Hand-over note after the customer visit.

The customer builds linear and rotary axes for a large electronics manufacturer. That contract is reopened every year, so they want a motor that goes on the usual 60 mm face and lets them change suppliers without touching the machine. They need a 200 W AC servo motor with a holding brake and an absolute encoder, 20,000 a year.

**Duty**
- 0.637 N m continuous at 3,000 rpm, 2.23 N m peak, and up to 6,000 rpm with less torque, in air up to 40 °C.
- Their drive gives 200 V three-phase, 1.6 A continuous and 5.8 A peak.
- The shaft takes 245 N across it, 25 mm from the mounting face, and 74 N along it either way.
- With the power off, the brake holds at least 0.637 N m. It parks the axis and does not stop it in each cycle. Its 24 V supply can sag to 21.6 V.
- Position is absolute within the turn. Turns are still counted with the mains off, from a 3.6 V battery in the cabinet. The link is RS-485, with 5 V.

**Fit**
- Face 60 mm square, pilot 50 h7 and 3 mm high, four M5 socket-head screws on a 70 mm circle, put in from the motor's side.
- Plain shaft, 14 h6, with its tip 30 mm from the mounting face. Their coupling grips the last 20 mm.
- Motors stand side by side at 66 mm centres. Behind the face there is 125 mm. Without its plugs, the motor may rise 45 mm above the shaft's axis.
- It rides on a moving beam: 1.6 kg at most.
- IP67 with the plugs on, except at the shaft, which runs in a closed housing.
- Cables unplug at the motor. We supply them, so the plugs are ours to define.

**Our side**

We are a small-motor works. Final assembly is by hand, at benches with simple presses, and there is no soldering there.

The designer's answer:

**What the shaft and the drive ask**

Rated torque at 3,000 rpm is 0.637 × 314 = 200 W, so the motor drives the shaft directly. The current is fixed too: 0.637 N m must come from 1.6 A and 2.23 N m from 5.8 A. The hardest mechanical case is 245 N across the shaft, ahead of the front bearing. The brake has its hardest moment when its coil is hot, its supply is low and its lining is worn.

**Five housings in a row**

One tube from flange to cover would be simple outside. But it would be 80 mm deep, with the phase, earth and brake leads joined by feel at the bottom, and soldering is ruled out there. I split the body into a flange (12 mm), stator frame (20), connection housing (20), brake housing (39.7) and encoder cover (18.3), 110 mm in all. The phase and brake leads are plugged in through the open rear of the connection housing, and the encoder's harness at the cover.

The M5 screws come from behind, so the corners are relieved over the whole length behind the flange's 6 mm ears. The reliefs are 10 mm deep with R4.75 inside, which leaves 0.5 mm round an 8.5 mm screw head.

**Brake inside the bearings**

The rear bearing could sit right behind the winding's leads, with brake and encoder hanging out behind. The span would then be about 53 mm, the front bearing would carry 245 × (1 + 30.2/53) = 385 N, and the code disc would stand about 35 mm beyond the last bearing. I put the brake between the bearings. The span becomes 83.1 mm, the front bearing carries 334 N and the rear one 89 N, and the disc sits 5.5 mm behind the rear bearing.

The front bearing is a 6202 and the rear a 6001. The rear outer ring is bonded against a lip and locates the shaft. The front one floats, with an O-ring in its seat against creep. A wave washer squeezed 1 mm at 113 N/mm pushes the shaft back with 113 N, or 90 N if its gap is 0.2 mm wider, so a 74 N pull cannot unseat it. A push inward adds to the preload: 187 N on the 6001. With its 5.1 kN rating, the equivalent load is 0.56 × 89 + 1.55 × 187 = 340 N, and life is (5,100/340)³ = 3,400 million turns, or 19,000 h at 3,000 rpm under both full loads.

The shaft is C45, turned, hardened at the output end and ground. Bending is greatest at the front bearing: 245 N × 30.2 mm on a 15 mm section gives 22 MPa. Even tripled by the sharp corner at the bearing's shoulder, that is 66 MPa, against about 250 MPa of fatigue strength for C45.

**Torque from 1.6 A**

A one-piece stator ring would have slot openings of 2.3 mm, and a winding needle would need a free lane inside each slot. I use twelve separate T-shaped segments, each wound in the open with 96 turns of 0.355 mm wire. Copper then fills 64% of the room inside the film. Each segment is 40 sheets of 0.5 mm electrical steel, stamped and locked together in the die.

Four coils in series make a phase. I estimate 165 V between lines at 6,000 rpm with cold magnets, so torque is √3 × 165 × 1.6 / 628 = 0.73 N m. Magnets at 90 °C bring it to about 0.68. At 5.8 A the teeth saturate and I expect 2.3 N m. Copper loss is 3 × 1.6² × 4.3 Ω = 33 W cold, and about 44 W hot. Epoxy potting carries it to the frame.

The frame is extruded 6063-T6, which conducts better than the casting alloy and suits a constant section. It is shrunk on with 0.02 to 0.06 mm. At 60 K of warming it grows 11×10⁻⁶ × 54 × 60 = 0.036 mm more than the iron, so retaining compound must hold the loosest pairs.

**A rotor in two halves**

Ten poles against twelve slots cog 60 times a turn, every 6°. Two rows of magnets 3° apart cancel the main part of it. Both packs use the same sheets; the rear one is turned over on its key, which sets the offset. A 0.2 mm glass-fibre band holds the N48SH magnets and leaves a 0.5 mm running gap.

**A brake for parking**

Six springs of 16 N press an armature on a lined disc that slides on a square hub. The torque is 96 N × 2 faces × 0.35 × 18 mm = 1.2 N m, nearly twice the need. Three ground spacers set the gap at 0.15 mm nominal. The coil takes 24² / 96 Ω = 6 W. At 120 °C and 21.6 V I estimate 170 N of pull across 0.19 mm, the widest new gap, and 115 N across 0.25 mm, against 106 N from the strongest springs. So 0.25 mm is the wear limit. Play is about 1.2°: 0.8° at the square and 0.4° where the armature rides on its spacers.

**Counting turns without mains**

A reflective glass disc gives the angle within a turn. A ring magnet in the same hub passes two magnetic latches, which count turns on the battery. The disc is centred and glued while the shaft turns in its own bearings. A moulded carrier walls it off from dust.

**Leads, plugs and water**

The power socket lies flush in the top, within 0.1 mm of the surface. It carries U, V, W, earth and the brake. Short leads go to a latched plug on the ring board, which joins the coils in star; the plug is rated 6.5 A against 5.8 A. The brake has a plug pair of its own. The earth lead ends in a lug screwed to the housing. A moulded guard, with a tube on each side of its floor, keeps the leads off the shaft and, past the socket, the brake's leads away from the 200 V ones. The encoder harness lies in a hairpin, so it plugs in while the cover is held open.

The three housing joints and the encoder socket have 1 mm O-rings squeezed by 0.2 mm. The cover and the power socket have flat gaskets.

**Making it at 20,000 a year**

The flange, connection housing, brake housing and cover are die-cast in A380. Bearing seats, registers and pilots on the first three are turned from about 0.5 mm of stock, since draft and casting tolerance would spoil them. The insulators are PPS-GF40 for the winding's heat; sockets and guard are PBT-GF30. The brake body is sintered, its springs coiled, its plates blanked and ground flat. Bearings, magnets, screws, O-rings, code disc and the small connectors are bought.

**Built up on its shaft**

The winding shop delivers the stator potted, with the connection housing and guard fitted. At the bench, the rotor and front bearing go on the shaft, then the flange. The shaft stands on an anvil, which takes every press, so no press load crosses a bearing's balls. Posts guide the stator over the magnets. The brake is plugged in and slid on while the shaft is turned until the hub enters. The brake housing follows, its bearing pressed on by the inner ring; then encoder and cover. Four screws open the cover for service on the encoder. Work on the brake means pulling the rear bearing, so it comes back to the works.

**Check against the brief**

- Continuous torque: 0.68 N m estimated hot, against 0.637; to be tested.
- Peak torque: 2.3 against 2.23 N m, only 3% in hand; to be tested, and the stack must be longer if it falls short.
- 6,000 rpm on 200 V: cold magnets alone take 165 V, so the torque left there must be worked out, then tested.
- Air at 40 °C: I expect 105 to 115 °C in the winding; to be tested. It has no temperature sensor and relies on the drive's overload trip, which the customer must confirm.
- Shaft loads: met, at 66 MPa with the notch against about 250, and 19,000 h for the shorter-lived bearing; the brief sets no life.
- Holding torque: 1.2 N m calculated; to be tested with run-in linings. Release at 21.6 V has only 9 N in hand at the wear limit; to be tested, and that limit lowered if the pull is too weak.
- Absolute position, battery count and RS-485: the disc, magnet, board and pins are there, but the board's sensors and circuit are not drawn; they must be designed before release, then tested.
- Face, pilot, screws and shaft: met, with a 60 mm face, a pilot of 49.975 to 50.000 mm, 3 mm high, four 5.5 mm holes on 70 mm, and a shaft of 13.989 to 14.000 mm with its tip at 30 mm. The 14 mm diameter runs 26.5 mm back from the tip, against 20 for the coupling.
- Width: met, 60.1 mm over the label, for 66 mm centres.
- Length behind the face: met, 110 mm against 125.
- Height above the axis: met, 39 mm against 45, at the encoder socket.
- Mass: met, 1.4 kg against 1.6. The sum is housings 0.34, stator 0.22, brake 0.31, turning parts 0.34 and the rest 0.12, or 1.33 kg, before allowances.
- IP67 away from the shaft: to be tested. The shaft has no seal, so the customer's housing must keep oil out.
- Unplugging cables, and no soldering at final assembly: the sockets are drawn, but the cables' plugs and seals are not in the model yet and have to be designed. The soldering rule is met: leads are only plugged in there.

design.py (build123d, millimetres) builds the pieces and their assembly, and ends with product, the parts list, where each made piece names the folder of its shop programs. Its other words: bodies: what moves as one, the first standing still; joins: how the copies of a body hold; joints: a tree, each at 0 in the pose drawn; after: joints that move first; stops: copies that meet at the end of a range; springs: their two ends; cables: drawn only; order: each copy with the way it comes from, and how far; show: about six seconds of the product at work; stands: false if it is held, hung or bolted down; mounted: what a wall, door or bench holds; part_of: the larger machine; in_place: wound, tied or threaded where it sits; yearly: how many are made in a year; spec: the ratings, loads, sizes and flows of such a product; drives: what moves each axis; tools: tool points with their payload; tolerances: datums, sizes and fits that matter, by piece. Part 1 of 3:

FILE: design.py
"""200 W AC servo motor, 60 mm frame, with holding brake and absolute encoder.

A piece on the shaft's axis has +Z toward the output end, +Y up and +X toward the far side.
A station is a place along that axis: 0 at the mounting face, negative toward the encoder.
"""

from math import asin, cos, degrees, radians, sin, sqrt, tan

from build123d import *


# Body section, shared by the five housings
SIZE = 60
HALF = SIZE / 2
RELIEF_AT, RELIEF_R, EDGE_R = 20, 4.75, 1  # corner reliefs, for the M5 socket heads and their key
SCREW_OUT, SCREW_ACROSS = 26.7, 16.3
QUARTERS = (0, 90, 180, 270)
HOUSING_SCREWS = [(-SCREW_OUT, SCREW_ACROSS), (SCREW_ACROSS, SCREW_OUT), (SCREW_OUT, -SCREW_ACROSS), (-SCREW_ACROSS, -SCREW_OUT)]
COVER_SCREWS = [(-x, y) for x, y in HOUSING_SCREWS]
M3, M3_CLEAR, M2_5, M2_5_CLEAR, M2, M2_CLEAR = 3, 3.4, 2.5, 2.9, 2, 2.4
PITCH = {M2: 0.4, M2_5: 0.45, M3: 0.5}
STOCK = 0.5  # on the faces of the castings that are turned
LEAD_IN, EDGE_BREAK = 0.4, 0.3
GATE_RELIEF = 0.45  # in each socket's seat, for the vestige of its gate

# Lengths and stations of the housings
FLANGE_L, FRAME_L, BAND_L, HOUSING_L, COVER_L = 12, 20, 20, 39.7, 18.3
FRAME_AT = -FLANGE_L
BAND_AT = FRAME_AT - FRAME_L
HOUSING_AT = BAND_AT - BAND_L
COVER_AT = HOUSING_AT - HOUSING_L
BODY_DRAFT, BORE_DRAFT = 0.6, 2
REGISTER_D, SPIGOT_PLAY = 57, 0.03
CORD, SEAL_DEPTH, SEAL_GROOVE_W, FACE_GROOVE_W = 1, 0.8, 1.5, 1.3  # O-rings, squeezed 20%

# Front flange: the 60 mm servo mounting face, pilot 50 h7 and four 5.5 holes on a 70 circle
EAR_T, EAR_CIRCLE, EAR_EDGE_R, EAR_BLEND_R, PARTING_STEP = 6, 81, 2, 0.5, 0.03
PILOT_D, PILOT_H = 50, 3
MOUNT_PCD, MOUNT_HOLE = 70, 5.5
HEAD_POCKET_W, HEAD_POCKET_DEPTH, HEAD_POCKET_DRAFT = 7.6, 3.8, 2
FLANGE_SPIGOT_D, FLANGE_SPIGOT_L, FLANGE_ROOM_R, FLANGE_FLOOR = 55, 3, 25.6, 2.5
FRONT_BOSS_R, FRONT_BOSS_L, SHAFT_HOLE_D = 20.2, 9, 15.6
FRONT_BEARING = (15, 35, 11, 21.4)  # 6202: bore, outside, width, inner ring
REAR_BEARING = (12, 28, 8, 17.1)  # 6001
SEAT_OVER, BOND_PLAY, JOURNAL_OVER = 0.01, 0.02, 0.006  # the floating seat is H6, the rear one is bonded, the journals are k5
FRONT_LIP, CREEP_GROOVE_AT = 1.5, -4  # an O-ring in the seat keeps the floating ring from creeping
WAVE_BORE, WAVE_T, WAVE_GAP, WAVE_SQUEEZE = 28, 0.5, 1.2, 0.3
FRONT_BEARING_END = PILOT_H - FRONT_LIP - WAVE_GAP - FRONT_BEARING[2]

# Stator: twelve segments of forty laminations, 384 turns and 4.3 ohms a phase. With the magnets at 90 C it gives 0.68 N m at 1.6 A,
# and 2.3 N m at 5.8 A, where the teeth saturate; cold, it makes 165 V between lines at 6000 rpm
SLOTS, SHEETS, SHEET_T = 12, 40, 0.5
SLOT_PITCH = 360 / SLOTS
STACK_L, STACK_AT = SHEETS * SHEET_T, -15.7
STACK_END = STACK_AT - STACK_L
STATOR_D, STATOR_BORE, SHRINK = 54, 34, 0.04
TOOTH_W, SHOE_W, SHOE_AT, SHOE_SLOPE, YOKE_AT, SLOT_R = 4.6, 6.6, 17.8, 18, 23.8, 0.4
RIB_AT, RIB_R, PEG_AT, PEG_D = 25.8, 0.6, 24.8, 1.5
LOCK_D, LOCK_H, LOCK_GRIP, TOOTH_LOCKS = 1.4, 0.25, 0.02, [(0, 19.2), (0, 22.2)]  # half-sheared pegs lock each sheet to the next

# Winding and its insulation
LINER_T, LINER_OVER, LINER_GAP, LINER_FLAPS = 0.22, 1.5, 0.03, (4.3, 3)  # it overhangs the iron at each end, and laps the insulator there
LINER_L = STACK_L + 2 * LINER_OVER
BRIDGE_H, BRIDGE_R = 2, 0.5
INNER_WALL, OUTER_WALL = (8.4, 4), (10.6, 5)  # the insulator's cheeks: width, height
INSULATOR_R, NOTCH_FOR_WRAP = 25.6, (2, 1.5)
COIL_IN, COIL_OUT, COIL_BUILD, COIL_WIRE = SHOE_AT + LINER_T + 0.05, YOKE_AT - LINER_T - 0.05, (2.05, 2.4, 2.55, 2.85), 0.355
TERMINAL_D, TERMINAL_L, TERMINAL_HOLE, TERMINAL_AT, TERMINAL_FOOT = 0.6, 5.3, 0.8, (2, 24.55), 1.2
RING_BOARD_D, RING_BOARD_BORE, RING_BOARD_T = 51.2, 19, 1
RING_BOARD_AT = STACK_END - OUTER_WALL[1]
PHASE_HEADER_AT, PHASE_HEADER, PHASE_MOUTH, PHASE_PITCH = (-16.5, -4), (10, 7.6, 2), (7.6, 5, 1.4), 2  # Molex Pico-Lock, three ways, 6.5 A
POTTING_D, POTTING_ROOM_D, POTTING_COVER, POTTING_RIM = 51.6, 52.4, 0.2, (23.3, 0.9)  # the rim covers the board's solder joints

# Stator frame
FRAME_SPIGOT_L, FRAME_GROOVE_AT, FRAME_SWELL = 6.8, 4.4, 0.03  # the spigot is turned small by what the shrink fit swells it
EXTRUDED_BORE = 50.6

# Connection housing and power socket
BAND_RECESS_L, BAND_ROOM_L, BAND_BORE_R, BAND_WAIST = 7, 11.5, 25.7, 13.5
BAND_SPIGOT_L, BAND_GROOVE_AT = 4, 1.3
FRONT_TAP_DEPTH, REAR_TAP_DEPTH = 7.5, 9.7
BOSS_FACE, EARTH_R, EARTH_BOSS_D, LUG_T, LUG_REACH = 18.5, 21.8, 7, 0.8, 9.5
POWER_AT = (-2.2, 27, -14.4)  # middle of the socket's seat, in the connection housing
POWER_BODY, POWER_FLANGE, POWER_MOUTH, POWER_BODY_R = (21, 5.8), (24, 8.6), (19, 3.8), 1.5
POWER_TOP, POWER_FLOOR, POWER_BOTTOM = 2.8, -3.7, -5.9
POWER_EAR, POWER_EAR_T = (5.5, 16.1), 1.2  # two ears on one diagonal: width, and reach from the middle
POWER_SCREW_AT, PLUG_SCREW_AT, POWER_TAP_DEPTH = (2, 14.1), (3.2, 14.1), 4.4  # the plug's own screws take the other diagonal
POWER_PIN, EARTH_LEAD = (1, 3.3, 4.9), 1  # diameter, tail and nose from its collar; the tips lie 3 under the rim, and the earth pin makes first
EARTH_PIN = (*POWER_PIN[:2], POWER_PIN[2] + EARTH_LEAD)
POWER_COLLAR_AT, POWER_PITCH, BRAKE_PITCH, END_PIN = -5.1, 3.5, 2.5, 7.8
PHASE_PINS = [(0, k * POWER_PITCH - END_PIN) for k in range(3)]  # U, V and W, with 2.5 of creepage
EARTH_PIN_AT = (0, 3 * POWER_PITCH - END_PIN)
BRAKE_PINS = [(0, END_PIN - BRAKE_PITCH), (0, END_PIN)]  # beyond the earth pin
KEY_RIB, KEY_RIB_AT = (0.7, 1), 1.5 * POWER_PITCH - END_PIN
POWER_GASKET_W, POWER_GASKET_T, POWER_GASKET_ROOM = 0.9, 1.05, 0.8  # the room is lower than the ears, so they join the flange over their whole width

# Lead guard: its tubes shut the leads off from the shaft, and its floor parts the brake's leads from the 200 V ones
GUARD_R, GUARD_T, GUARD_NOTCH = 25.6, 1.1, (15.3, -15, 88)  # notch: radius, and from angle to angle
GUARD_FRONT_TUBE, GUARD_REAR_TUBE = (9.2, 8.4), (13, 4)  # bore radius and length
GUARD_ROOT_R, GUARD_RIB_L, GUARD_RIB_R, GUARD_RIB_PLAY = 0.6, 6, 0.3, 0.4
GUARD_BEND_R = GUARD_ROOT_R + GUARD_T
GUARD_SCREW_R, GUARD_ANGLES, GUARD_BOSS_D = 23.3, (180, 300), 4.6
GUARD_PEG, GUARD_PEG_HOLE = (2.4, 6.2), 3  # clocks the brake to its screws
BRAKE_PLUG_AT, BRAKE_RECEPTACLE, BRAKE_MOUTH, BRAKE_PLUG_PITCH = -17.6, (5.4, 9.5, 3.7), (4.2, 3, 2.6), 1.25  # Molex PicoBlade, two ways
GUARD_AT = BAND_AT - BOSS_FACE

# Rotor: two packs, each with a row of ten magnets
POLES, ROW_OFFSET = 10, 3
CORE_D, CORE_RIB, CORE_LOCK_R = 26.6, (0.9, 0.6), 11.2
KEY_W, KEY_FLOOR, KEY_PLAY = 2, 8.15, (0.04, 0.15)  # the rear pack is turned over on its key, which sets the rows apart
MAGNET_SPAN, MAGNET_CROWN, MAGNET_EDGE, MAGNET_L = 31.6, 3, 1.2, 9.8
ROTOR_D, WRAP_T = CORE_D + 2 * MAGNET_CROWN, 0.2
BALANCE_T, KNURL = 3, 0.06  # the knurl stands this much over the bores

# Shaft: the output end is 14 h6 x 30, without a key
OUTPUT_D, OUTPUT_L, OUTPUT_STEP = 14, 30, 3.5
COLLAR_D, CORE_SEAT_D, WAIST_D, HUB_SEAT_D, NECK_D, STUB_D = 19.5, 18, 16.2, 15, 14.2, 8
HUB_AT, HUB_L = -57.1, 5
STUB_L, STUB_TAP_DEPTH, CENTRE_D = 4, 7.5, (3, 4)

# Brake housing
NOTCH_L, NOTCH_OUT, NOTCH_ACROSS, NOTCH_R = 3.4, 23.5, 12.7, 3.1
HOUSING_BORE_R, HOUSING_FLOOR = 27.8, 37.2
BRAKE_SEAT, BRAKE_ROOM_D, BRAKE_PILOT_L, BRAKE_PILOT_PLAY, REAR_BOSS_R = 31.7, 55, 5, 0.2, 17.2
REAR_SEAT_AT = 32.3
COVER_PILOT_D, COVER_PILOT_H, CARRIER_PILOT_D, CARRIER_PILOT_H, DUST_HOLE_D = 50.1, 2.6, 34, 1.2, 16.6
COVER_TAP_DEPTH, CARRIER_TAP_DEPTH = 8.2, 6
REAR_BEARING_AT = HOUSING_AT - REAR_SEAT_AT
REAR_BEARING_END = REAR_BEARING_AT - REAR_BEARING[2]

# Brake: 24 V, 6 W; 6 springs x 16 N x 2 faces x 0.35 x 18 mm = 1.2 N m, with 1.2 degrees of backlash. The new gap is 0.11 to 0.19.
# At 120 C and 21.6 V the coil pulls 170 N across 0.19 and 115 N across 0.25, against 106 N of springs at their strongest
BRAKE_D, BRAKE_PCD, BRAKE_BORE, BRAKE_BODY_L = 54, 47, 15.4, 17.8
BRAKE_NOSE = (24, 27.6, 0.5)  # a ring that stands just ahead of the rear bearing's outer ring: bore, outside, height
POCKET_IN, POCKET_OUT, POCKET_DEPTH, BRAKE_COIL_D, BRAKE_WIRE = 27, 41, 14, 40.4, 0.19
SPACER_ANGLES, BRAKE_SCREW_ANGLES, BRAKE_SCREW_PCD, PEG_ANGLES = (30, 150, 270), (75, 195, 315), 45, (210, 330)
LEAD_ANGLE, LEAD_SLOT_W, LEAD_NOTCH_R, LEAD_PITCH = 90, 5, 22.5, 2
SPRINGS, SPRING_D, SPRING_WIRE, SPRING_COILS, SPRING_FREE, SPRING_FITTED, SPRING_HOLE = 6, 3.8, 0.6, 10, 15, 11, 4
BRAKE_GAP, ARMATURE_T, ARMATURE_BORE, PLATE_D, PLATE_T, PLATE_BORE = 0.15, 2.8, 16.4, 52, 2.3, 27.5
LINED_T, LINING_D, LINING_BORE, DISC_D, DISC_T, DISC_NOTCH = 4.5, 41, 31, 38.4, 2, (6, 4, 1)  # notches that key the lining: count, radius, depth
HUB_SQUARE, HUB_CORNER_R, HUB_PLAY, HUB_LEAD = 20, 3, 0.1, 0.5
SPACER_D, SPACER_BORE, FORK_PLAY, BODY_TAP_DEPTH = 4.5, 2.7, 0.15, 7
SPACER_L = BRAKE_GAP + ARMATURE_T + LINED_T
BOBBIN_WALL, BOBBIN_L, BOBBIN_PLAY = 0.9, 13.6, 0.1
BOBBIN_ROOT_R, BOBBIN_BEND_R = 0.5, 1.5  # where the cheeks meet the tube: inside, and outside
BOBBIN_LUG, LUG_PIN_FOOT = (25.4, 4.4, 2.6), 0.9  # reach, width, thickness
POLE_FACE = HOUSING_AT - BRAKE_SEAT + BRAKE_BODY_L
DISC_AT = POLE_FACE + BRAKE_GAP + ARMATURE_T + LINED_T / 2
PLATE_AT = POLE_FACE + SPACER_L

# Encoder
ENCODER_HUB_D, ENCODER_NECK_L, ENCODER_TABLE_T, ENCODER_HUB_L, ENCODER_WEB = 16, STUB_L, 1.5, 7, 1.3
CODE_DISC = (30, 18, 1)  # outside, bore, thickness
TURN_MAGNET = (12, 6.5, 1.6)
CARRIER_H, CARRIER_WALL, CARRIER_BOSS_D, CARRIER_PLAY = 7.1, 1.9, 5.4, 0.1
CARRIER_SCREW_R, CARRIER_ANGLES = 20.3, (30, 150, 270)
BOARD_PEG_R, BOARD_PEG_ANGLES, BOARD_PEG_D = 18, (205, 325), 1.4
BOARD_D, BOARD_FLAT, BOARD_T, BOARD_HOLE, PEG_HOLE = 47, 16.5, 1.6, 2.2, 1.7
CARRIER_AT = COVER_AT - COVER_PILOT_H
BOARD_AT = CARRIER_AT - CARRIER_H
HEADER_AT, HEADER_SIZE, HEADER_MOUTH, HEADER_PITCH = (7.5, 9.5), (9, 4.25, 2.9), (8, 3, 2), 1  # JST SH, seven ways
PLUG_REACH, PLUG_GRIP = 2, 0.03

# Encoder cover and socket
COVER_INSET, COVER_DRAFT, COVER_EDGE_R, COVER_END_R = 0.3, 0.8, 1.7, 1.35
COVER_LUG_L, COVER_NOTCH_OUT, COVER_NOTCH_ACROSS, COVER_NOTCH_R = 8.8, 23.4, 12.4, 3
COVER_BORE_R, COVER_WALL = 25.3, 2
REBATE_DEPTH, REBATE_R, SLOT_FROM, SLOT_TO = 1.2, 28.6, -13.7, 22.5
GASKET_T, GASKET_INSET, GASKET_R = 1.5, 1, (25.7, 28)  # it fills 81% of its room
PAD_SIZE, PAD_R, PAD_TOP = (17.5, 18.9), 2.2, 32.5
SOCKET_AT = (8.5, 31, -9)  # middle of the socket's seat, in the cover
SOCKET_FLANGE, SOCKET_FLANGE_T, SOCKET_H, SOCKET_SCREW_AT = (14.8, 16.2), 2, 8, 5.5
SOCKET_TOWER = [(-3, -7.8), (7.1, -7.8), (7.1, 3), (3, 3), (3, 7.8), (-7.1, 7.8), (-7.1, 3), (-3, 3)]
SOCKET_MOUTH = [(-1.9, -6.7), (1.9, -6.7), (1.9, -2.7), (5.8, -2.7), (5.8, 1.9), (1.9, 1.9), (1.9, 6.7), (-1.9, 6.7)]
SOCKET_INSERTS, INSERT_D, INSERT_L = [(4.5, -5.3), (-4.5, 5.3)], 3, 3
SOCKET_SPIGOT_D, SOCKET_SPIGOT_L, SOCKET_TAP_DEPTH = 8, 2, 3.7
SIGNAL_PINS = [(-0.8, -2.7), (0.8, -0.9), (-0.8, -0.9), (0.8, 0.9), (-0.8, 0.9), (0.8, 2.7), (-0.8, 2.7)]
SIGNAL_PIN, PIN_COLLAR = (0.8, 4, 7.2), (0.2, 0.5)

# The brake's leads lie round the guard's rear tube, and the encoder's harness in a hairpin
LOOP_R, HAIRPIN_AT, WIRE_PITCH = 16.4, -5, 0.68

# Tape over the power socket, and the hot-surface label
FILM_T, TAPE_DROP = 0.1, 4.3
LABEL_AT, LABEL_SIDE, LABEL_R = (-22.6, 31.2), 16.5, 1.1


def polar(r, angle):
    return r * cos(radians(angle)), r * sin(radians(angle))


def slope(length, angle):
    return length * tan(radians(angle))


def lathe_section(*points):
    """A half section of (radius, z) points, to revolve about Z."""
    with BuildSketch(Plane.XZ) as section:
        Polygon(*points, align=None)
    return section.sketch


def ring_section(bore, outside, z0, z1):
    return lathe_section((bore / 2, z0), (outside / 2, z0), (outside / 2, z1), (bore / 2, z1))


def body_section(z=0, inset=0, edge=EDGE_R, notched=False):
    """The square with its four reliefs, drawn in by inset; notched, it also clears the cover's screws."""
    half = HALF - inset
    with BuildSketch(Plane.XY.offset(z)) as section:
        Rectangle(2 * half, 2 * half)
        with GridLocations(2 * HALF, 2 * HALF, 2, 2):
            side = 2 * (HALF - RELIEF_AT + inset)
            RectangleRounded(side, side, RELIEF_R + inset, mode=Mode.SUBTRACT)
        if notched:
            grown = inset - COVER_INSET
            wide, deep = 2 * (RELIEF_AT + 3 - COVER_NOTCH_ACROSS + grown), 2 * (HALF - COVER_NOTCH_OUT + grown)
            for angle in QUARTERS:
                with Locations(Rot(0, 0, angle) * Pos(HALF, RELIEF_AT + 3)):
                    RectangleRounded(deep, wide, COVER_NOTCH_R + grown, mode=Mode.SUBTRACT)
        corners = [v for v in section.vertices() if abs(max(abs(v.X), abs(v.Y)) - half) < 1e-6]
        if notched:
            corners += [v for v in section.vertices() if abs(min(abs(v.X), abs(v.Y)) - RELIEF_AT + inset) < 0.3 and max(abs(v.X), abs(v.Y)) < COVER_NOTCH_OUT + 0.1]
        fillet(corners, edge - inset)
    return section.sketch


def ear_section(z, inset):
    with BuildSketch(Plane.XY.offset(z)) as section:
        Rectangle(SIZE - 2 * inset, SIZE - 2 * inset)
        Circle(EAR_CIRCLE / 2 - inset, mode=Mode.INTERSECT)
        fillet(section.vertices(), EAR_EDGE_R - inset)
    return section.sketch


def top_plane(at, rise=0):
    """The plane of a socket's seat on top of a housing: x along the shaft, z up."""
    return Plane(origin=(at[0], at[1] + rise, at[2]), x_dir=(0, 0, 1), z_dir=(0, 1, 0))


# ---------------------------------------------------------------- housings

def ear_backs():
    """The rear of the four ears: their edges are rounded, and a cove blends each into its relief."""
    crest, side = EAR_BLEND_R - EAR_T, 2 * (HALF - RELIEF_AT + 2 * PARTING_STEP)
    with BuildPart() as relief:
        with BuildSketch(Plane.XY.offset(-EAR_T)):
            RectangleRounded(side, side, RELIEF_R + 2 * PARTING_STEP)
        extrude(amount=-2)
        fillet(relief.faces().sort_by(Axis.Z)[-1].edges(), EAR_BLEND_R)
    with BuildPart() as backs:
        extrude(ear_section(crest + 1, 0), amount=-EAR_BLEND_R - 1)
        fillet(backs.faces().sort_by(Axis.Z)[0].edges(), EAR_BLEND_R)
        split(bisect_by=Plane.XY.offset(crest), keep=Keep.BOTTOM)
        extrude(ear_section(-EAR_T, EDGE_R), amount=-EAR_BLEND_R)
        with GridLocations(SIZE, SIZE, 2, 2):
            add(relief.part, mode=Mode.SUBTRACT)
    return backs.part


def head_pockets(z, inset):
    """For the heads of the housing screws, open to the side."""
    with BuildSketch(Plane.XY.offset(z)) as pockets:
        for angle in QUARTERS:
            with Locations(Rot(0, 0, angle) * Pos(-SCREW_OUT - 3, SCREW_ACROSS)):
                SlotCenterToCenter(6, HEAD_POCKET_W - 2 * inset)
    return pockets.sketch


def flange_casting():
    rear, tip, boss = -FLANGE_L - STOCK, -FLANGE_L - FLANGE_SPIGOT_L - STOCK, -FRONT_BOSS_L - STOCK
    seat_r, floor, crest = FRONT_BEARING[1] / 2 - STOCK + 0.2, PILOT_H - FRONT_LIP - STOCK, EAR_BLEND_R - EAR_T
    with BuildPart() as flange:
        loft([ear_section(crest, 0), ear_section(STOCK, slope(STOCK - crest, 1))], ruled=True)
        add(ear_backs())
        loft([body_section(z, PARTING_STEP + slope(crest - z, 1)) for z in (crest, rear)], ruled=True)
        pilot_r, spigot_r = PILOT_D / 2 + STOCK, FLANGE_SPIGOT_D / 2 + STOCK
        revolve(lathe_section((0, PILOT_H + STOCK), (pilot_r - 0.1, PILOT_H + STOCK), (pilot_r + 0.1, 0), (spigot_r + 0.1, -FLANGE_L), (spigot_r - 0.1, tip), (0, tip)))
        # room for the coil ends, round the bearing boss
        revolve(lathe_section((0, floor), (seat_r - 0.45, floor), (seat_r, boss), (FRONT_BOSS_R, boss), (FRONT_BOSS_R + 0.4, -FLANGE_FLOOR),
                              (FLANGE_ROOM_R - 0.6, -FLANGE_FLOOR), (FLANGE_ROOM_R, tip), (0, tip)), mode=Mode.SUBTRACT)
        fillet([e for e in flange.edges().filter_by(GeomType.CIRCLE) if abs(e.arc_center.Z + FLANGE_FLOOR) < 1e-6], 1.2)
        extrude(head_pockets(STOCK, 0), amount=-HEAD_POCKET_DEPTH - STOCK, taper=HEAD_POCKET_DRAFT, mode=Mode.SUBTRACT)
    return flange.part


def flange_turning():
    """The turned outlines: the pilot side, the spigot side, the room for the winding, and the bore from the rear."""
    pilot, spigot, seat, room = PILOT_D / 2 - 0.006, (FLANGE_SPIGOT_D - SPIGOT_PLAY) / 2, (FRONT_BEARING[1] + SEAT_OVER) / 2, POTTING_ROOM_D / 2
    tip, floor = -FLANGE_L - FLANGE_SPIGOT_L, PILOT_H - FRONT_LIP
    front = [(pilot - LEAD_IN, PILOT_H), (pilot, PILOT_H - LEAD_IN), (pilot, 0)]
    rear = [(spigot - LEAD_IN, tip), (spigot, tip + LEAD_IN), (spigot, -FLANGE_L)]
    bore = [(seat + LEAD_IN, -FRONT_BOSS_L), (seat, -FRONT_BOSS_L + LEAD_IN), (seat, floor), (SHAFT_HOLE_D / 2, floor), (SHAFT_HOLE_D / 2, PILOT_H)]
    return front, rear, [(room, tip), (room, -FRONT_BOSS_L)], bore


def make_front_flange():
    front, rear, room, bore = flange_turning()
    with BuildPart() as flange:
        add(flange_casting())
        revolve(lathe_section(*front, (SIZE, 0), (SIZE, -FLANGE_L), *rear[::-1], *room, *bore), mode=Mode.INTERSECT)
        revolve(ring_section(SHAFT_HOLE_D, FRONT_BEARING[1] + 2 * SEAL_DEPTH, CREEP_GROOVE_AT, CREEP_GROOVE_AT - SEAL_GROOVE_W), mode=Mode.SUBTRACT)
        with PolarLocations(MOUNT_PCD / 2, 4, 45):
            Hole(MOUNT_HOLE / 2)
        with Locations(*HOUSING_SCREWS):
            Hole(M3_CLEAR / 2)
        # the cut edges that a fitter's hand meets are broken: round the mounting face, at its four holes and at the shaft's
        face_edges = [e for e in flange.edges().filter_by_position(Axis.Z, -0.01, 0.01) if (e @ 0).length > PILOT_D / 2 + 1]
        chamfer([*face_edges, flange.faces().sort_by(Axis.Z)[-1].inner_wires()[0].edge()], EDGE_BREAK)
    return flange.part


def spigot_outline(root, length, groove_at, swell=0):
    """A 57 spigot with its O-ring groove, from the root to the tip."""
    r, floor, groove, tip = (REGISTER_D - SPIGOT_PLAY - swell) / 2, REGISTER_D / 2 - SEAL_DEPTH, root - groove_at, root - length
    return [(r, root), (r, groove), (floor, groove), (floor, groove - SEAL_GROOVE_W), (r, groove - SEAL_GROOVE_W), (r, tip + LEAD_IN), (r - LEAD_IN, tip)]


def register_outline(depth):
    """The 57 bore that takes a spigot, with a long lead-in for its O-ring."""
    r = REGISTER_D / 2
    return [(r + 0.3, 0), (r, -0.8), (r, -depth)]


def frame_bore():
    """The O-ring's recess, the flange's register, and the stator's seat and shoulder."""
    r, register, step, shoulder = STATOR_D / 2, FLANGE_SPIGOT_D / 2, -FLANGE_SPIGOT_L - 0.2, STACK_END - FRAME_AT
    return [(register + FACE_GROOVE_W, 0), (register + FACE_GROOVE_W, -SEAL_DEPTH), (register + 0.2, -SEAL_DEPTH), (register, -SEAL_DEPTH - 0.2), (register, step),
            (r + 0.3, step), (r, step - 0.3), (r, shoulder), (POTTING_D / 2, shoulder), (POTTING_D / 2, -FRAME_L - FRAME_SPIGOT_L)]


def make_stator_frame():
    with BuildPart() as frame:
        extrude(body_section(), amount=-FRAME_L - FRAME_SPIGOT_L)
        revolve(lathe_section((SIZE, 0), (SIZE, -FRAME_L), *spigot_outline(-FRAME_L, FRAME_SPIGOT_L, FRAME_GROOVE_AT, FRAME_SWELL), *frame_bore()[::-1]), mode=Mode.INTERSECT)
        with Locations(*HOUSING_SCREWS):
            Hole(M3_CLEAR / 2)
    return frame.part


def power_outline(z, grown):
    """The power socket's flange with its two ears."""
    side, end, inner = POWER_FLANGE[1] / 2, POWER_FLANGE[0] / 2, POWER_EAR[0] - POWER_FLANGE[1] / 2
    half = [(side, end), (inner, end), (inner, POWER_EAR[1]), (-side, POWER_EAR[1])]
    return rounded_outline([*half, *[(-x, -y) for x, y in half]], 1, z, -grown)


def power_window():
    """The stepped opening of the power socket."""
    with BuildPart() as window:
        loft([top_plane(POWER_AT) * power_outline(z, 0.15 + slope(z, 2)) for z in (0, 4)], ruled=True)
        with BuildSketch(top_plane(POWER_AT)):
            with Locations((POWER_FLANGE[1] / 2, 0)):
                Rectangle(2 * GATE_RELIEF, 3)
        extrude(amount=4, taper=-2)
        with BuildSketch(top_plane(POWER_AT)):
            RectangleRounded(POWER_BODY[1] + 0.4, POWER_BODY[0] + 0.4, POWER_BODY_R + 0.2)
        extrude(amount=POWER_BOTTOM + 0.7, taper=2)
    return window.part


def band_casting():
    rear, tip = -BAND_L - STOCK, -BAND_L - BAND_SPIGOT_L - STOCK
    spigot_r, recess_r, step = REGISTER_D / 2 + STOCK, REGISTER_D / 2 - STOCK, -BAND_RECESS_L + STOCK
    with BuildPart() as band:
        loft([body_section(STOCK), body_section(rear, slope(STOCK - rear, BODY_DRAFT))], ruled=True)
        revolve(lathe_section((0, -BAND_L), (spigot_r + 0.1, -BAND_L), (spigot_r - 0.1, tip), (0, tip)))
        revolve(lathe_section((0, STOCK), (recess_r + 0.2, STOCK), (recess_r - 0.2, step), (BAND_BORE_R + 0.25, step), (BAND_BORE_R, -BAND_WAIST),
                              (BAND_BORE_R + 0.7, tip), (0, tip)), mode=Mode.SUBTRACT)
        # bosses for the earth lug and the lead guard
        with BuildSketch(Plane.XY.offset(-BAND_WAIST)):
            for angle, r, d in ((0, EARTH_R, EARTH_BOSS_D), *[(a, GUARD_SCREW_R, GUARD_BOSS_D) for a in GUARD_ANGLES]):
                with Locations(Rot(0, 0, angle) * Pos(r + 1.5, 0)):
                    RectangleRounded(d + 3.4, d + 0.4, d / 2)
        extrude(amount=BAND_WAIST - BOSS_FACE, taper=2)
        # a land under the socket's far screw keeps its hole blind
        x, y, _ = power_screws()[1]
        with BuildSketch(Plane.XY.offset(-BAND_WAIST)):
            with Locations((x, y - 3)):
                RectangleRounded(4.8, 7.2, 1.5)
        extrude(amount=BAND_WAIST - BOSS_FACE, taper=2)
        add(power_window(), mode=Mode.SUBTRACT)
    return band.part


def power_screws():
    return [(POWER_AT[0] + side * POWER_SCREW_AT[1], POWER_AT[1], POWER_AT[2] - side * POWER_SCREW_AT[0]) for side in (-1, 1)]


def plug_screws():
    return [(POWER_AT[0] + side * PLUG_SCREW_AT[1], HALF, POWER_AT[2] + side * PLUG_SCREW_AT[0]) for side in (-1, 1)]


def band_bore():
    """The frame's register, and the room for the winding's potted end."""
    room = POTTING_ROOM_D / 2
    return [*register_outline(BAND_RECESS_L), (room, -BAND_RECESS_L), (room, -BAND_ROOM_L), (BAND_BORE_R - 0.3, -BAND_ROOM_L)]


def make_connection_housing():
    tip = -BAND_L - BAND_SPIGOT_L
    with BuildPart() as band:
        add(band_casting())
        revolve(lathe_section((SIZE, 0), (SIZE, -BAND_L), *spigot_outline(-BAND_L, BAND_SPIGOT_L, BAND_GROOVE_AT), (0, tip), (0, -BAND_ROOM_L), *band_bore()[::-1]), mode=Mode.INTERSECT)
        with Locations(*HOUSING_SCREWS):
            Hole((M3 - PITCH[M3]) / 2)
            Hole(M3 / 2, FRONT_TAP_DEPTH)
        with Locations(*[Pos(x, y, -BAND_L) * Rot(180, 0, 0) for x, y in HOUSING_SCREWS]):
            Hole(M3 / 2, REAR_TAP_DEPTH)
        with Locations((EARTH_R, 0)):
            Hole(M3 / 2)
        with Locations(*[polar(GUARD_SCREW_R, a) for a in GUARD_ANGLES]):
            Hole(M2 / 2)
        with Locations(*[top_plane(at) for at in power_screws() + plug_screws()]):
            add(tapped_hole(M2, POWER_TAP_DEPTH), mode=Mode.SUBTRACT)
    return band.part


def housing_casting():
    rear = -HOUSING_L - STOCK
    seat, floor_r = -BRAKE_SEAT + STOCK, HOUSING_BORE_R - slope(HOUSING_FLOOR, BORE_DRAFT)
    seat_r, seat_end = REAR_BEARING[1] / 2 - STOCK, REAR_BEARING_END - HOUSING_AT + STOCK
    cover_r, carrier_r, step = COVER_PILOT_D / 2 + STOCK, CARRIER_PILOT_D / 2 + STOCK, rear - COVER_PILOT_H
    with BuildPart() as room:
        revolve(lathe_section((0, STOCK), (HOUSING_BORE_R, STOCK), (floor_r, -HOUSING_FLOOR), (REAR_BOSS_R + 0.4, -HOUSING_FLOOR), (REAR_BOSS_R, seat),
                              (seat_r + 0.2, seat), (seat_r - 0.25, seat_end), (0, seat_end)))
        fillet([e for e in room.edges().filter_by(GeomType.CIRCLE) if abs(e.arc_center.Z + HOUSING_FLOOR) < 1e-6], 1.2)
        # six ribs carry the brake and take its screws and the encoder's
        for angle in BRAKE_SCREW_ANGLES + CARRIER_ANGLES:
            with BuildSketch(Plane.XY.offset(seat)):
                with Locations(Rot(0, 0, angle) * Pos(BRAKE_SCREW_PCD / 2 - 0.5, 0)):
                    Rectangle(12, 6 if angle in BRAKE_SCREW_ANGLES else 4.5)
            extrude(amount=BRAKE_SEAT - HOUSING_FLOOR - 1, taper=-3, mode=Mode.SUBTRACT)
    with BuildPart() as housing:
        loft([body_section(STOCK), body_section(rear, slope(STOCK - rear, BODY_DRAFT))], ruled=True)
        revolve(lathe_section((0, rear), (cover_r, rear), (cover_r - 0.1, step), (carrier_r, step), (carrier_r - 0.1, step - CARRIER_PILOT_H), (0, step - CARRIER_PILOT_H)))
        add(room.part, mode=Mode.SUBTRACT)
        # notches for the heads of the housing screws
        with BuildSketch(Plane.XY.offset(NOTCH_L - HOUSING_L)):
            for angle in QUARTERS:
                with Locations(Rot(0, 0, angle) * Pos(-NOTCH_OUT - 6, NOTCH_ACROSS + 6)):
                    RectangleRounded(12, 12, NOTCH_R)
        extrude(amount=-NOTCH_L - 1, taper=-2, mode=Mode.SUBTRACT)
    return housing.part


def housing_turning():
    """The turned outlines: the two rear pilots from the end; and from the front the register, the brake's room and pilot, and the bearing seat."""
    seat, end, step = (REAR_BEARING[1] + BOND_PLAY) / 2, REAR_BEARING_END - HOUSING_AT, -HOUSING_L - COVER_PILOT_H
    carrier, cover, tip = CARRIER_PILOT_D / 2, COVER_PILOT_D / 2, step - CARRIER_PILOT_H
    room, brake, register, pilot = BRAKE_ROOM_D / 2, (BRAKE_D + BRAKE_PILOT_PLAY) / 2, BAND_SPIGOT_L + 0.3, BRAKE_PILOT_L - BRAKE_SEAT
    pilots = [(carrier - 0.3, tip), (carrier, tip + 0.3), (carrier, step), (cover - 0.3, step), (cover, step + 0.3), (cover, -HOUSING_L)]
    bore = [*register_outline(register), (room + LEAD_IN, -register), (room, -register - LEAD_IN), (room, pilot + 1), (brake, pilot), (brake, -BRAKE_SEAT),
            (seat + 0.3, -BRAKE_SEAT), (seat, -BRAKE_SEAT - 0.3), (seat, end), (seat - 2, end), (seat - 2, end - 0.5), (DUST_HOLE_D / 2, end - 0.5), (DUST_HOLE_D / 2, tip)]
    return pilots, bore


def make_brake_housing():
    pilots, bore = housing_turning()
    with BuildPart() as housing:
        add(housing_casting())
        revolve(lathe_section((SIZE, 0), (SIZE, -HOUSING_L), *pilots[::-1], *bore[::-1]), mode=Mode.INTERSECT)
        with Locations(*HOUSING_SCREWS):
            Hole(M3_CLEAR / 2)
        with PolarLocations(BRAKE_SCREW_PCD / 2, 3, BRAKE_SCREW_ANGLES[0]):
            Hole(M2_5_CLEAR / 2)
        with Locations(*[Pos(x, y, -HOUSING_L) * Rot(180, 0, 0) for x, y in COVER_SCREWS]):
            add(tapped_hole(M3, COVER_TAP_DEPTH), mode=Mode.SUBTRACT)
        with Locations(*[Pos(*polar(CARRIER_SCREW_R, a), -HOUSING_L - COVER_PILOT_H) * Rot(180, 0, 0) for a in CARRIER_ANGLES]):
            add(tapped_hole(M2, CARRIER_TAP_DEPTH), mode=Mode.SUBTRACT)
    return housing.part


def drill_depth(d, depth):
    """To the drill's point, under a thread of that depth."""
    return depth + 1.6 * PITCH[d] + slope((d - PITCH[d]) / 2, 20)


def tapped_hole(d, depth):
    """A blind thread from z = 0 down, with the tap drill's hole below it."""
    core, point = (d - PITCH[d]) / 2, -drill_depth(d, depth)
    with BuildPart() as hole:
        revolve(lathe_section((0, 0), (d / 2, 0), (d / 2, -depth), (core, -depth), (core, point + slope(core, 20)), (0, point)))
    return hole.part


def gasket_field(radius, grown):
    """Where the cover's gasket lies: a ring, and a wing out to each side."""
    with BuildSketch() as field:
        Circle(radius)
        for angle in (0, 180):
            with Locations(Rot(0, 0, angle) * Pos(-HALF + 3, (SLOT_FROM + SLOT_TO) / 2)):
                Rectangle(22 + 2 * grown, SLOT_TO - SLOT_FROM - 0.4 + 2 * grown)
    return field.sketch


def socket_opening():
    """The socket's seat in its pad, the O-ring's recess and the way for the harness."""
    with BuildPart() as opening:
        with BuildSketch(top_plane(SOCKET_AT)):
            RectangleRounded(SOCKET_FLANGE[0] + 0.25, SOCKET_FLANGE[1] + 0.25, 1.1)
            with Locations((0, SOCKET_FLANGE[1] / 2)):
                Rectangle(3, 2 * GATE_RELIEF)
        extrude(amount=2, taper=-2)
        for radius, depth in ((SOCKET_SPIGOT_D / 2 + FACE_GROOVE_W, SEAL_DEPTH), (SOCKET_SPIGOT_D / 2 + 0.2, 10.5)):
            with BuildSketch(top_plane(SOCKET_AT)):
                Circle(radius)
            extrude(amount=-depth, taper=2, mode=Mode.ADD)
    return opening.part


def cover_room():
    floor = COVER_WALL - COVER_L
    with BuildPart() as room:
        with Locations(Rot(0, 0, 90 - degrees(asin(SOCKET_AT[0] / COVER_BORE_R)))):
            Cone(COVER_BORE_R - slope(-floor, BORE_DRAFT), COVER_BORE_R, -floor, align=(Align.CENTER, Align.CENTER, Align.MAX))
        fillet(room.faces().sort_by(Axis.Z)[0].edges(), 1.2)
    return room.part


def cover_casting():
    lug, end = (COVER_INSET + slope(length, COVER_DRAFT) for length in (COVER_LUG_L, COVER_L))
    with BuildPart() as cover:
        loft([body_section(-COVER_LUG_L, lug, COVER_EDGE_R + COVER_INSET, True), body_section(-COVER_L, end, COVER_EDGE_R + COVER_INSET, True)], ruled=True)
        fillet(cover.faces().sort_by(Axis.Z)[0].edges(), COVER_END_R)
        loft([body_section(0, COVER_INSET, COVER_EDGE_R + COVER_INSET), body_section(-COVER_LUG_L, lug, COVER_EDGE_R + COVER_INSET)], ruled=True)
        with BuildSketch(top_plane(SOCKET_AT, PAD_TOP - SOCKET_AT[1])):
            RectangleRounded(*PAD_SIZE, PAD_R)
        extrude(amount=-3.6, taper=-2)
        add(cover_room(), mode=Mode.SUBTRACT)
        extrude(gasket_field(REBATE_R, 0.2), amount=-REBATE_DEPTH, mode=Mode.SUBTRACT)
        add(socket_opening(), mode=Mode.SUBTRACT)
    return cover.part


def socket_screws():
    return [(SOCKET_AT[0] + side * SOCKET_SCREW_AT, SOCKET_AT[1], SOCKET_AT[2] + side * SOCKET_SCREW_AT) for side in (-1, 1)]


def make_encoder_cover():
    with BuildPart() as cover:
        add(cover_casting())
        with Locations(*COVER_SCREWS):
            Hole(M3_CLEAR / 2)
        with Locations(*[top_plane(at) for at in socket_screws()]):
            add(tapped_hole(M2, SOCKET_TAP_DEPTH), mode=Mode.SUBTRACT)
    return cover.part


def make_cover_gasket():
    with BuildPart() as gasket:
        extrude(gasket_field(GASKET_R[1], 0), amount=-GASKET_T)
        extrude(body_section(0, GASKET_INSET, GASKET_INSET + 1), amount=-GASKET_T, mode=Mode.INTERSECT)
        Hole(GASKET_R[0])
    return gasket.part


# ---------------------------------------------------------------- sockets

def rounded_outline(points, radius, z, inset=0):
    with BuildSketch(Plane.XY.offset(z)) as outline:
        Polygon(*points, align=None)
        if inset:
            offset(amount=-inset, kind=Kind.INTERSECTION)
        fillet(outline.vertices(), radius)
    return outline.sketch


def make_encoder_socket():
    lean = slope(SOCKET_H - SOCKET_FLANGE_T, 0.7)
    with BuildPart() as socket:
        with BuildSketch():
            RectangleRounded(*SOCKET_FLANGE, 1.05)
        extrude(amount=SOCKET_FLANGE_T, taper=1)
        loft([rounded_outline(SOCKET_TOWER, 0.7, SOCKET_FLANGE_T), rounded_outline(SOCKET_TOWER, 0.7, SOCKET_H, lean)], ruled=True)
        with BuildSketch():
            Circle(SOCKET_SPIGOT_D / 2)
        extrude(amount=-SOCKET_SPIGOT_L, taper=1)
        loft([rounded_outline(SOCKET_MOUTH, 0.5, SOCKET_FLANGE_T, lean), rounded_outline(SOCKET_MOUTH, 0.5, SOCKET_H)], ruled=True, mode=Mode.SUBTRACT)
        with Locations(*[(x, y, SOCKET_H) for x, y in SOCKET_INSERTS]):
            Hole(INSERT_D / 2, INSERT_L)
            Hole(M2_CLEAR / 2, SOCKET_H - SOCKET_FLANGE_T)
        with Locations((-SOCKET_SCREW_AT, -SOCKET_SCREW_AT), (SOCKET_SCREW_AT, SOCKET_SCREW_AT)):
            Hole(M2_CLEAR / 2 - 0.1)
        with Locations(*SIGNAL_PINS):
            add(make_signal_pin(), mode=Mode.SUBTRACT)
    return socket.part


def make_power_socket():
    """A flush six-way socket"""
    with BuildPart() as socket:
        loft([power_outline(z, -slope(z, 1)) for z in (0, POWER_TOP)], ruled=True)
        # the ears seat on the housing; the gasket lies between them
        with BuildSketch():
            Rectangle(2 * POWER_FLANGE[1], POWER_FLANGE[0])
        extrude(amount=POWER_GASKET_ROOM, mode=Mode.SUBTRACT)
        with BuildSketch(Plane.XY.offset(POWER_GASKET_ROOM)):
            RectangleRounded(POWER_BODY[1], POWER_BODY[0], POWER_BODY_R)
        extrude(amount=POWER_BOTTOM - POWER_GASKET_ROOM, taper=0.7)
        with BuildSketch(Plane.XY.offset(POWER_EAR_T)):
            with Locations(*[(-side * (POWER_SCREW_AT[0] + 3), side * (POWER_SCREW_AT[1] + 3)) for side in (-1, 1)]):
                RectangleRounded(10.2, 10.2, 2.1)
        extrude(amount=POWER_TOP, mode=Mode.SUBTRACT)
        # the mouth guides the plug before its contacts meet the pins, and a rib lets it in one way only
        with BuildSketch(Plane.XY.offset(POWER_TOP)):
            RectangleRounded(POWER_MOUTH[1], POWER_MOUTH[0], 0.9)
            with Locations((POWER_MOUTH[1] / 2, KEY_RIB_AT)):
                Rectangle(2 * KEY_RIB[0], KEY_RIB[1], mode=Mode.SUBTRACT)
        extrude(amount=POWER_FLOOR - POWER_TOP, taper=0.7, mode=Mode.SUBTRACT)
        with Locations(*[(-side * POWER_SCREW_AT[0], side * POWER_SCREW_AT[1]) for side in (-1, 1)]):
            Hole(M2_CLEAR / 2 - 0.1)
        with Locations(*[(*at, POWER_COLLAR_AT) for at in PHASE_PINS + BRAKE_PINS]):
            add(make_power_pin(), mode=Mode.SUBTRACT)
        with Locations((*EARTH_PIN_AT, POWER_COLLAR_AT)):
            add(make_earth_pin(), mode=Mode.SUBTRACT)
    return socket.part


def make_power_gasket():
    with BuildPart() as gasket:
        with BuildSketch():
            RectangleRounded(POWER_BODY[1] + 2 * POWER_GASKET_W, POWER_BODY[0] + 2 * POWER_GASKET_W, POWER_BODY_R + POWER_GASKET_W)
            RectangleRounded(POWER_BODY[1], POWER_BODY[0], POWER_BODY_R, mode=Mode.SUBTRACT)
        extrude(amount=POWER_GASKET_T)
    return gasket.part


def pin_outline(d, tail, nose):
    """A contact pin; its collar, from z = 0, anchors it in the moulding."""
    r, collar = d / 2, d / 2 + PIN_COLLAR[0]
    return [(0, -tail), (r, -tail), (r, 0), (collar, 0), (collar, PIN_COLLAR[1]), (r, PIN_COLLAR[1]), (r, nose - 0.4), (r - 0.15, nose), (0, nose)]


def make_signal_pin():
    with BuildPart() as pin:
        revolve(lathe_section(*pin_outline(*SIGNAL_PIN)))
    return pin.part


def make_power_pin():
    with BuildPart() as pin:
        revolve(lathe_section(*pin_outline(*POWER_PIN)))
    return pin.part


def make_earth_pin():
    with BuildPart() as pin:
        revolve(lathe_section(*pin_outline(*EARTH_PIN)))
    return pin.part


def circles_of(part, *radii):
    """The round edges that have one of these radii."""
    return part.edges().filter_by(GeomType.CIRCLE).filter_by(lambda e: any(abs(e.radius - r) < 1e-4 for r in radii))


def guard_rib():
    """Hangs from z = 0, with a round at its root and a lead-in at its tip."""
    with BuildPart() as rib:
        Box(GUARD_RIB_L + 2, GUARD_T + 2, GUARD_T, align=(Align.CENTER, Align.CENTER, Align.MIN))
        Box(GUARD_RIB_L, GUARD_T, BRAKE_RECEPTACLE[2] / 2, align=(Align.CENTER, Align.CENTER, Align.MAX))
        fillet(rib.faces().filter_by_position(Axis.Z, -0.01, 0.01)[0].inner_wires()[0].edges(), GUARD_RIB_R)
        chamfer(rib.faces().sort_by(Axis.Z)[0].edges().filter_by(Axis.X), EDGE_BREAK)
        split(bisect_by=Plane.XY, keep=Keep.BOTTOM)
    return rib.part


def make_lead_guard():
    """Its floor lies on the connection housing's bosses, behind z = 0."""
    (front_r, front_l), (rear_r, rear_l), (notch_r, first, last) = GUARD_FRONT_TUBE, GUARD_REAR_TUBE, GUARD_NOTCH
    with BuildPart() as guard:
        with BuildSketch():
            Circle(GUARD_R)
            # the way for the earth lead and the brake's pigtail
            Polygon((0, 0), polar(SIZE, first), polar(SIZE, (first + last) / 2), polar(SIZE, last), align=None, mode=Mode.SUBTRACT)
            Circle(notch_r)
            with Locations(*[polar(GUARD_SCREW_R, a) for a in GUARD_ANGLES]):
                Circle(M2_CLEAR / 2 - 0.1, mode=Mode.SUBTRACT)
        extrude(amount=-GUARD_T)
        front_lean, rear_lean, rear_tip = slope(front_l, 0.7), slope(rear_l, 0.7), -GUARD_T - rear_l
        revolve(lathe_section((0, 0), (front_r + GUARD_T, 0), (front_r + GUARD_T - front_lean, front_l), (0, front_l)))
        revolve(lathe_section((0, -GUARD_T), (front_r, -GUARD_T), (front_r + front_lean, front_l), (0, front_l)), mode=Mode.SUBTRACT)
        revolve(lathe_section((rear_r, -GUARD_T), (rear_r + GUARD_T, -GUARD_T), (rear_r + GUARD_T - rear_lean, rear_tip), (rear_r + rear_lean, rear_tip)))
        with BuildSketch(Plane.XY.offset(-GUARD_T)):
            with Locations(polar(BRAKE_PCD / 2, PEG_ANGLES[0])):
                Circle(GUARD_PEG[0] / 2)
        extrude(amount=-GUARD_PEG[1], taper=0.7)
        chamfer(guard.faces().sort_by(Axis.Z)[0].edges(), LEAD_IN)
        # tubes and peg are rounded into the floor, and the front tube's bend keeps its wall
        fillet(circles_of(guard, front_r), GUARD_BEND_R)
        fillet(circles_of(guard, front_r + GUARD_T, rear_r, rear_r + GUARD_T, GUARD_PEG[0] / 2).filter_by_position(Axis.Z, -GUARD_T - 0.01, 0.01), GUARD_ROOT_R)
        # two ribs seat the brake's receptacle
        with Locations((0, BRAKE_PLUG_AT, -GUARD_T)):
            with GridLocations(0, BRAKE_RECEPTACLE[0] + GUARD_RIB_PLAY + GUARD_T, 1, 2):
                add(guard_rib())
    return guard.part

def make_tape():
    near, far = slope(STOCK, BODY_DRAFT), slope(STOCK + BAND_L, BODY_DRAFT)
    with BuildPart() as tape:
        loft([body_section(0, near - FILM_T), body_section(-BAND_L, far - FILM_T)], ruled=True)
        loft([body_section(0, near), body_section(-BAND_L, far)], ruled=True, mode=Mode.SUBTRACT)
        split(bisect_by=Plane(origin=(0, HALF - TAPE_DROP, 0), z_dir=(0, 1, 0)))
    return tape.part


def label_outline():
    return [polar(LABEL_SIDE / sqrt(3), angle) for angle in (90, 210, 330)]


def make_warning_label():
    with BuildPart() as label:
        extrude(rounded_outline(label_outline(), LABEL_R, 0), amount=FILM_T)
    return label.part


# ---------------------------------------------------------------- stator

def locked_sheet(outline, locks, pierced):
    """A lamination with its half-sheared pegs; the last sheet of a pack has holes for them instead."""
    with BuildPart() as sheet:
        extrude(outline, amount=SHEET_T)
        with Locations(*locks):
            if pierced:
                Hole(LOCK_D / 2)
            else:
                Cylinder(LOCK_D / 2, LOCK_H, align=(Align.CENTER, Align.CENTER, Align.MIN), mode=Mode.SUBTRACT)
                with Locations((0, 0, SHEET_T)):
                    Cylinder((LOCK_D + LOCK_GRIP) / 2, LOCK_H, align=(Align.CENTER, Align.CENTER, Align.MIN))
    return sheet.part


def stator_outline():
    """One T of the stator, its tooth along +Y, with a rib on one edge of the yoke and a groove on the other."""
    half = SLOT_PITCH / 2
    with BuildSketch() as outline:
        edge, far = slope(YOKE_AT, half), slope(HALF, half)
        right = [(SHOE_W / 2, 15), (SHOE_W / 2, SHOE_AT - slope((SHOE_W - TOOTH_W) / 2, SHOE_SLOPE)), (TOOTH_W / 2, SHOE_AT), (TOOTH_W / 2, YOKE_AT), (edge, YOKE_AT), (far, HALF)]
        Polygon(*right, *[(-x, y) for x, y in right[::-1]], align=None)
        fillet([v for v in outline.vertices() if abs(v.X) < SHOE_W / 2 + 0.1 and v.Y > 16], SLOT_R)
        Circle((STATOR_D + SHRINK) / 2, mode=Mode.INTERSECT)
        Circle(STATOR_BORE / 2, mode=Mode.SUBTRACT)
        with Locations(polar(RIB_AT, 90 + half)):
            Circle(RIB_R - 0.02)
        with Locations(polar(RIB_AT, 90 - half)):
            Circle(RIB_R, mode=Mode.SUBTRACT)
        with Locations((0, PEG_AT)):
            Circle(PEG_D / 2, mode=Mode.SUBTRACT)
    return outline.sketch


def make_stator_lamination():
    return locked_sheet(stator_outline(), TOOTH_LOCKS, False)


def make_stator_end_lamination():
    return locked_sheet(stator_outline(), TOOTH_LOCKS, True)


def terminal_places():
    return [(side * TERMINAL_AT[0], TERMINAL_AT[1]) for side in (-1, 1)]


def make_tooth_insulator():
    """Stands on the end of a stack, inside the ends of the liners: a bridge for the wire between two cheeks, and a peg."""
    with BuildPart() as insulator:
        with BuildSketch(Plane.XZ.offset(0.2 - SHOE_AT)) as bridge:
            Rectangle(TOOTH_W, BRIDGE_H, align=(Align.CENTER, Align.MIN))
            fillet(bridge.vertices().group_by(Axis.Y)[-1], BRIDGE_R)
        extrude(amount=SHOE_AT - YOKE_AT - 0.4)
        with BuildSketch():
            for width, face in ((INNER_WALL[0], SHOE_AT), (TOOTH_W, COIL_IN)):
                with Locations((0, face)):
                    Rectangle(width, 3, align=(Align.CENTER, Align.MAX))
            Circle(STATOR_BORE / 2 + 0.05, mode=Mode.SUBTRACT)
        extrude(amount=INNER_WALL[1], taper=0.6)
        with BuildSketch():
            with Locations((0, YOKE_AT)):
                Rectangle(OUTER_WALL[0], 3, align=(Align.CENTER, Align.MIN))
            Circle(INSULATOR_R, mode=Mode.INTERSECT)
        extrude(amount=OUTER_WALL[1], taper=0.6)
        with Locations((0, PEG_AT)):
            Cylinder(PEG_D / 2 - 0.03, 1.5, align=(Align.CENTER, Align.CENTER, Align.MAX))
    return insulator.part


def make_terminal_insulator():
    """The one at the rear is moulded round two terminals. The wire is wrapped on them in two notches, and the ring board stands on what is left of the cheek."""
    with BuildPart() as insulator:
        add(make_tooth_insulator())
        with Locations(*[(*at, OUTER_WALL[1]) for at in terminal_places()]):
            Box(NOTCH_FOR_WRAP[0], 4, 2 * NOTCH_FOR_WRAP[1], mode=Mode.SUBTRACT)
            Hole(TERMINAL_D / 2, OUTER_WALL[1] - TERMINAL_FOOT)
    return insulator.part


def liner_corners():
    """The middle of the liner's film: its flap down the middle of the slot, then along shoe, tooth and yoke, and a lip that the flap laps."""
    half, skin = SLOT_PITCH / 2, LINER_T / 2
    flank, shoe, yoke, flap = TOOTH_W / 2 + skin, SHOE_AT + skin, YOKE_AT - skin, LINER_GAP + skin

    def in_slot(y, off):
        return slope(y, half) - off / cos(radians(half)), y

    lip = flap + LINER_T + 0.02
    return [in_slot(shoe + LINER_FLAPS[0], flap), in_slot(shoe, flap), (flank, shoe), (flank, yoke), in_slot(yoke, lip), in_slot(yoke - LINER_FLAPS[1], lip)]


def make_slot_liner():
    """A sleeve of film round one side of a coil, which also parts it from its neighbour; its two flaps are folded in after winding."""
    with BuildPart() as liner:
        with BuildLine() as path:
            FilletPolyline(*liner_corners(), radius=SLOT_R - LINER_T / 2)
        with BuildSketch(Plane(origin=path.line @ 0, x_dir=(0, 0, 1), z_dir=path.line % 0)):
            Rectangle(LINER_L, LINER_T)
        sweep()
    return liner.part


def make_terminal_pin():
    with BuildPart() as pin:
        Cylinder(TERMINAL_D / 2, TERMINAL_L, align=(Align.CENTER, Align.CENTER, Align.MIN))
    return pin.part


def make_stator_coil():
    """96 turns in four steps; copper fills 64% of the room inside the liner. Each end is wrapped twice round its terminal."""
    wide, long, step = TOOTH_W + 2 * LINER_T, STACK_L + 2 * BRIDGE_H, (COIL_OUT - COIL_IN) / len(COIL_BUILD)
    with BuildPart() as coil:
        for k, build in enumerate(COIL_BUILD):
            with BuildSketch(Plane.XZ.offset(-COIL_IN - k * step)):
                RectangleRounded(wide + 2 * build, long + 2 * build, BRIDGE_R + build)
                RectangleRounded(wide, long, BRIDGE_R, mode=Mode.SUBTRACT)
            extrude(amount=-step)
        with BuildSketch(Plane.XY.offset(NOTCH_FOR_WRAP[1] - OUTER_WALL[1] - STACK_L / 2)):
            with Locations(*terminal_places()):
                Circle(TERMINAL_D / 2 + COIL_WIRE)
                Rectangle(COIL_WIRE, TERMINAL_AT[1] - COIL_OUT + 0.2, align=(Align.CENTER, Align.MAX))
                Circle(TERMINAL_D / 2, mode=Mode.SUBTRACT)
        extrude(amount=-2 * COIL_WIRE)
    return coil.part


def make_stator_potting():
    """Epoxy, cast in the frame round a mandrel: it covers both ends of the winding and the board's joints, and leads their heat to the frame's lip.
    The front is stepped round the bearing."""
    bore, rim, end, (cover_r, cover) = STATOR_BORE / 2 + 0.05, POTTING_D / 2, STACK_L / 2, POTTING_RIM
    low, high, board = end + INNER_WALL[1] + POTTING_COVER, end + OUTER_WALL[1] + POTTING_COVER, -end - OUTER_WALL[1]
    step, back = FRONT_BEARING[1] / 2 + 1, board - RING_BOARD_T
    with BuildPart() as potting:
        revolve(lathe_section((bore, end), (rim, end), (rim, high), (step + 0.5, high), (step, low), (bore, low)))
        revolve(lathe_section((bore, -end), (rim, -end), (rim, back - cover), (cover_r, back - cover), (cover_r, back), (RING_BOARD_D / 2, back), (RING_BOARD_D / 2, board), (bore, board)))
        with BuildSketch():
            with PolarLocations(bore + 0.3, SLOTS, SLOT_PITCH / 2):
                Rectangle(0.5, 2)
        extrude(amount=end, both=True)
        with PolarLocations(0, SLOTS):
            add(make_stator_coil(), mode=Mode.SUBTRACT)
            with Locations(Rot(0, 0, 0), Rot(0, 180, 0)):
                add(make_slot_liner(), mode=Mode.SUBTRACT)
            with Locations((0, 0, end)):
                add(make_tooth_insulator(), mode=Mode.SUBTRACT)
            with Locations(Pos(0, 0, -end) * Rot(0, 180, 0)):
                add(make_terminal_insulator(), mode=Mode.SUBTRACT)
                with Locations(*[(*at, TERMINAL_FOOT) for at in terminal_places()]):
                    add(make_terminal_pin(), mode=Mode.SUBTRACT)
    return potting.part.solids().sort_by(SortBy.VOLUME)[-1]


def make_ring_board():
    with BuildPart() as board:
        revolve(ring_section(RING_BOARD_BORE, RING_BOARD_D, 0, RING_BOARD_T))
        with PolarLocations(0, SLOTS):
            with Locations(*terminal_places()):
                Hole(TERMINAL_HOLE / 2)
    return board.part


# ---------------------------------------------------------------- rotor

def shaft_steps():
    """(diameter, from, to, ground), from the output end back. The seats of the core and of the brake's hub are knurled."""
    collar, rings, stub, hub = FRONT_BEARING_END, STACK_END - BALANCE_T - 0.5, REAR_BEARING_END + 0.3, HUB_AT - HUB_L - 0.5
    return [(OUTPUT_D - 0.005, OUTPUT_L, OUTPUT_STEP, True), (FRONT_BEARING[0] + JOURNAL_OVER, OUTPUT_STEP, collar, True), (COLLAR_D, collar, STACK_AT + BALANCE_T, False),
            (CORE_SEAT_D + KNURL, STACK_AT + BALANCE_T, rings, False), (WAIST_D, rings, HUB_AT, False), (HUB_SEAT_D + KNURL, HUB_AT, hub, False),
            (NECK_D, hub, REAR_BEARING_AT, False), (REAR_BEARING[0] + JOURNAL_OVER, REAR_BEARING_AT, stub, True), (STUB_D - 0.006, stub, stub - STUB_L, True)]


def shaft_outlines(stock=0):
    """Each end of the shaft up to its collar, with a lead-in on every seat and this stock on the ground ones."""
    steps, outlines = shaft_steps(), []
    for side, way in ((steps[:3], -1), ([(d, b, a, ground) for d, a, b, ground in steps[:1:-1]], 1)):
        points = []
        for d, start, end, ground in side:
            edge, more = 0.5 if d == side[0][0] else 0.25, stock * ground
            points += [(d / 2 - edge, start), (d / 2 + more, start + way * (edge + more)), (d / 2 + more, end)]
        outlines.append(points[:-1])
    return outlines
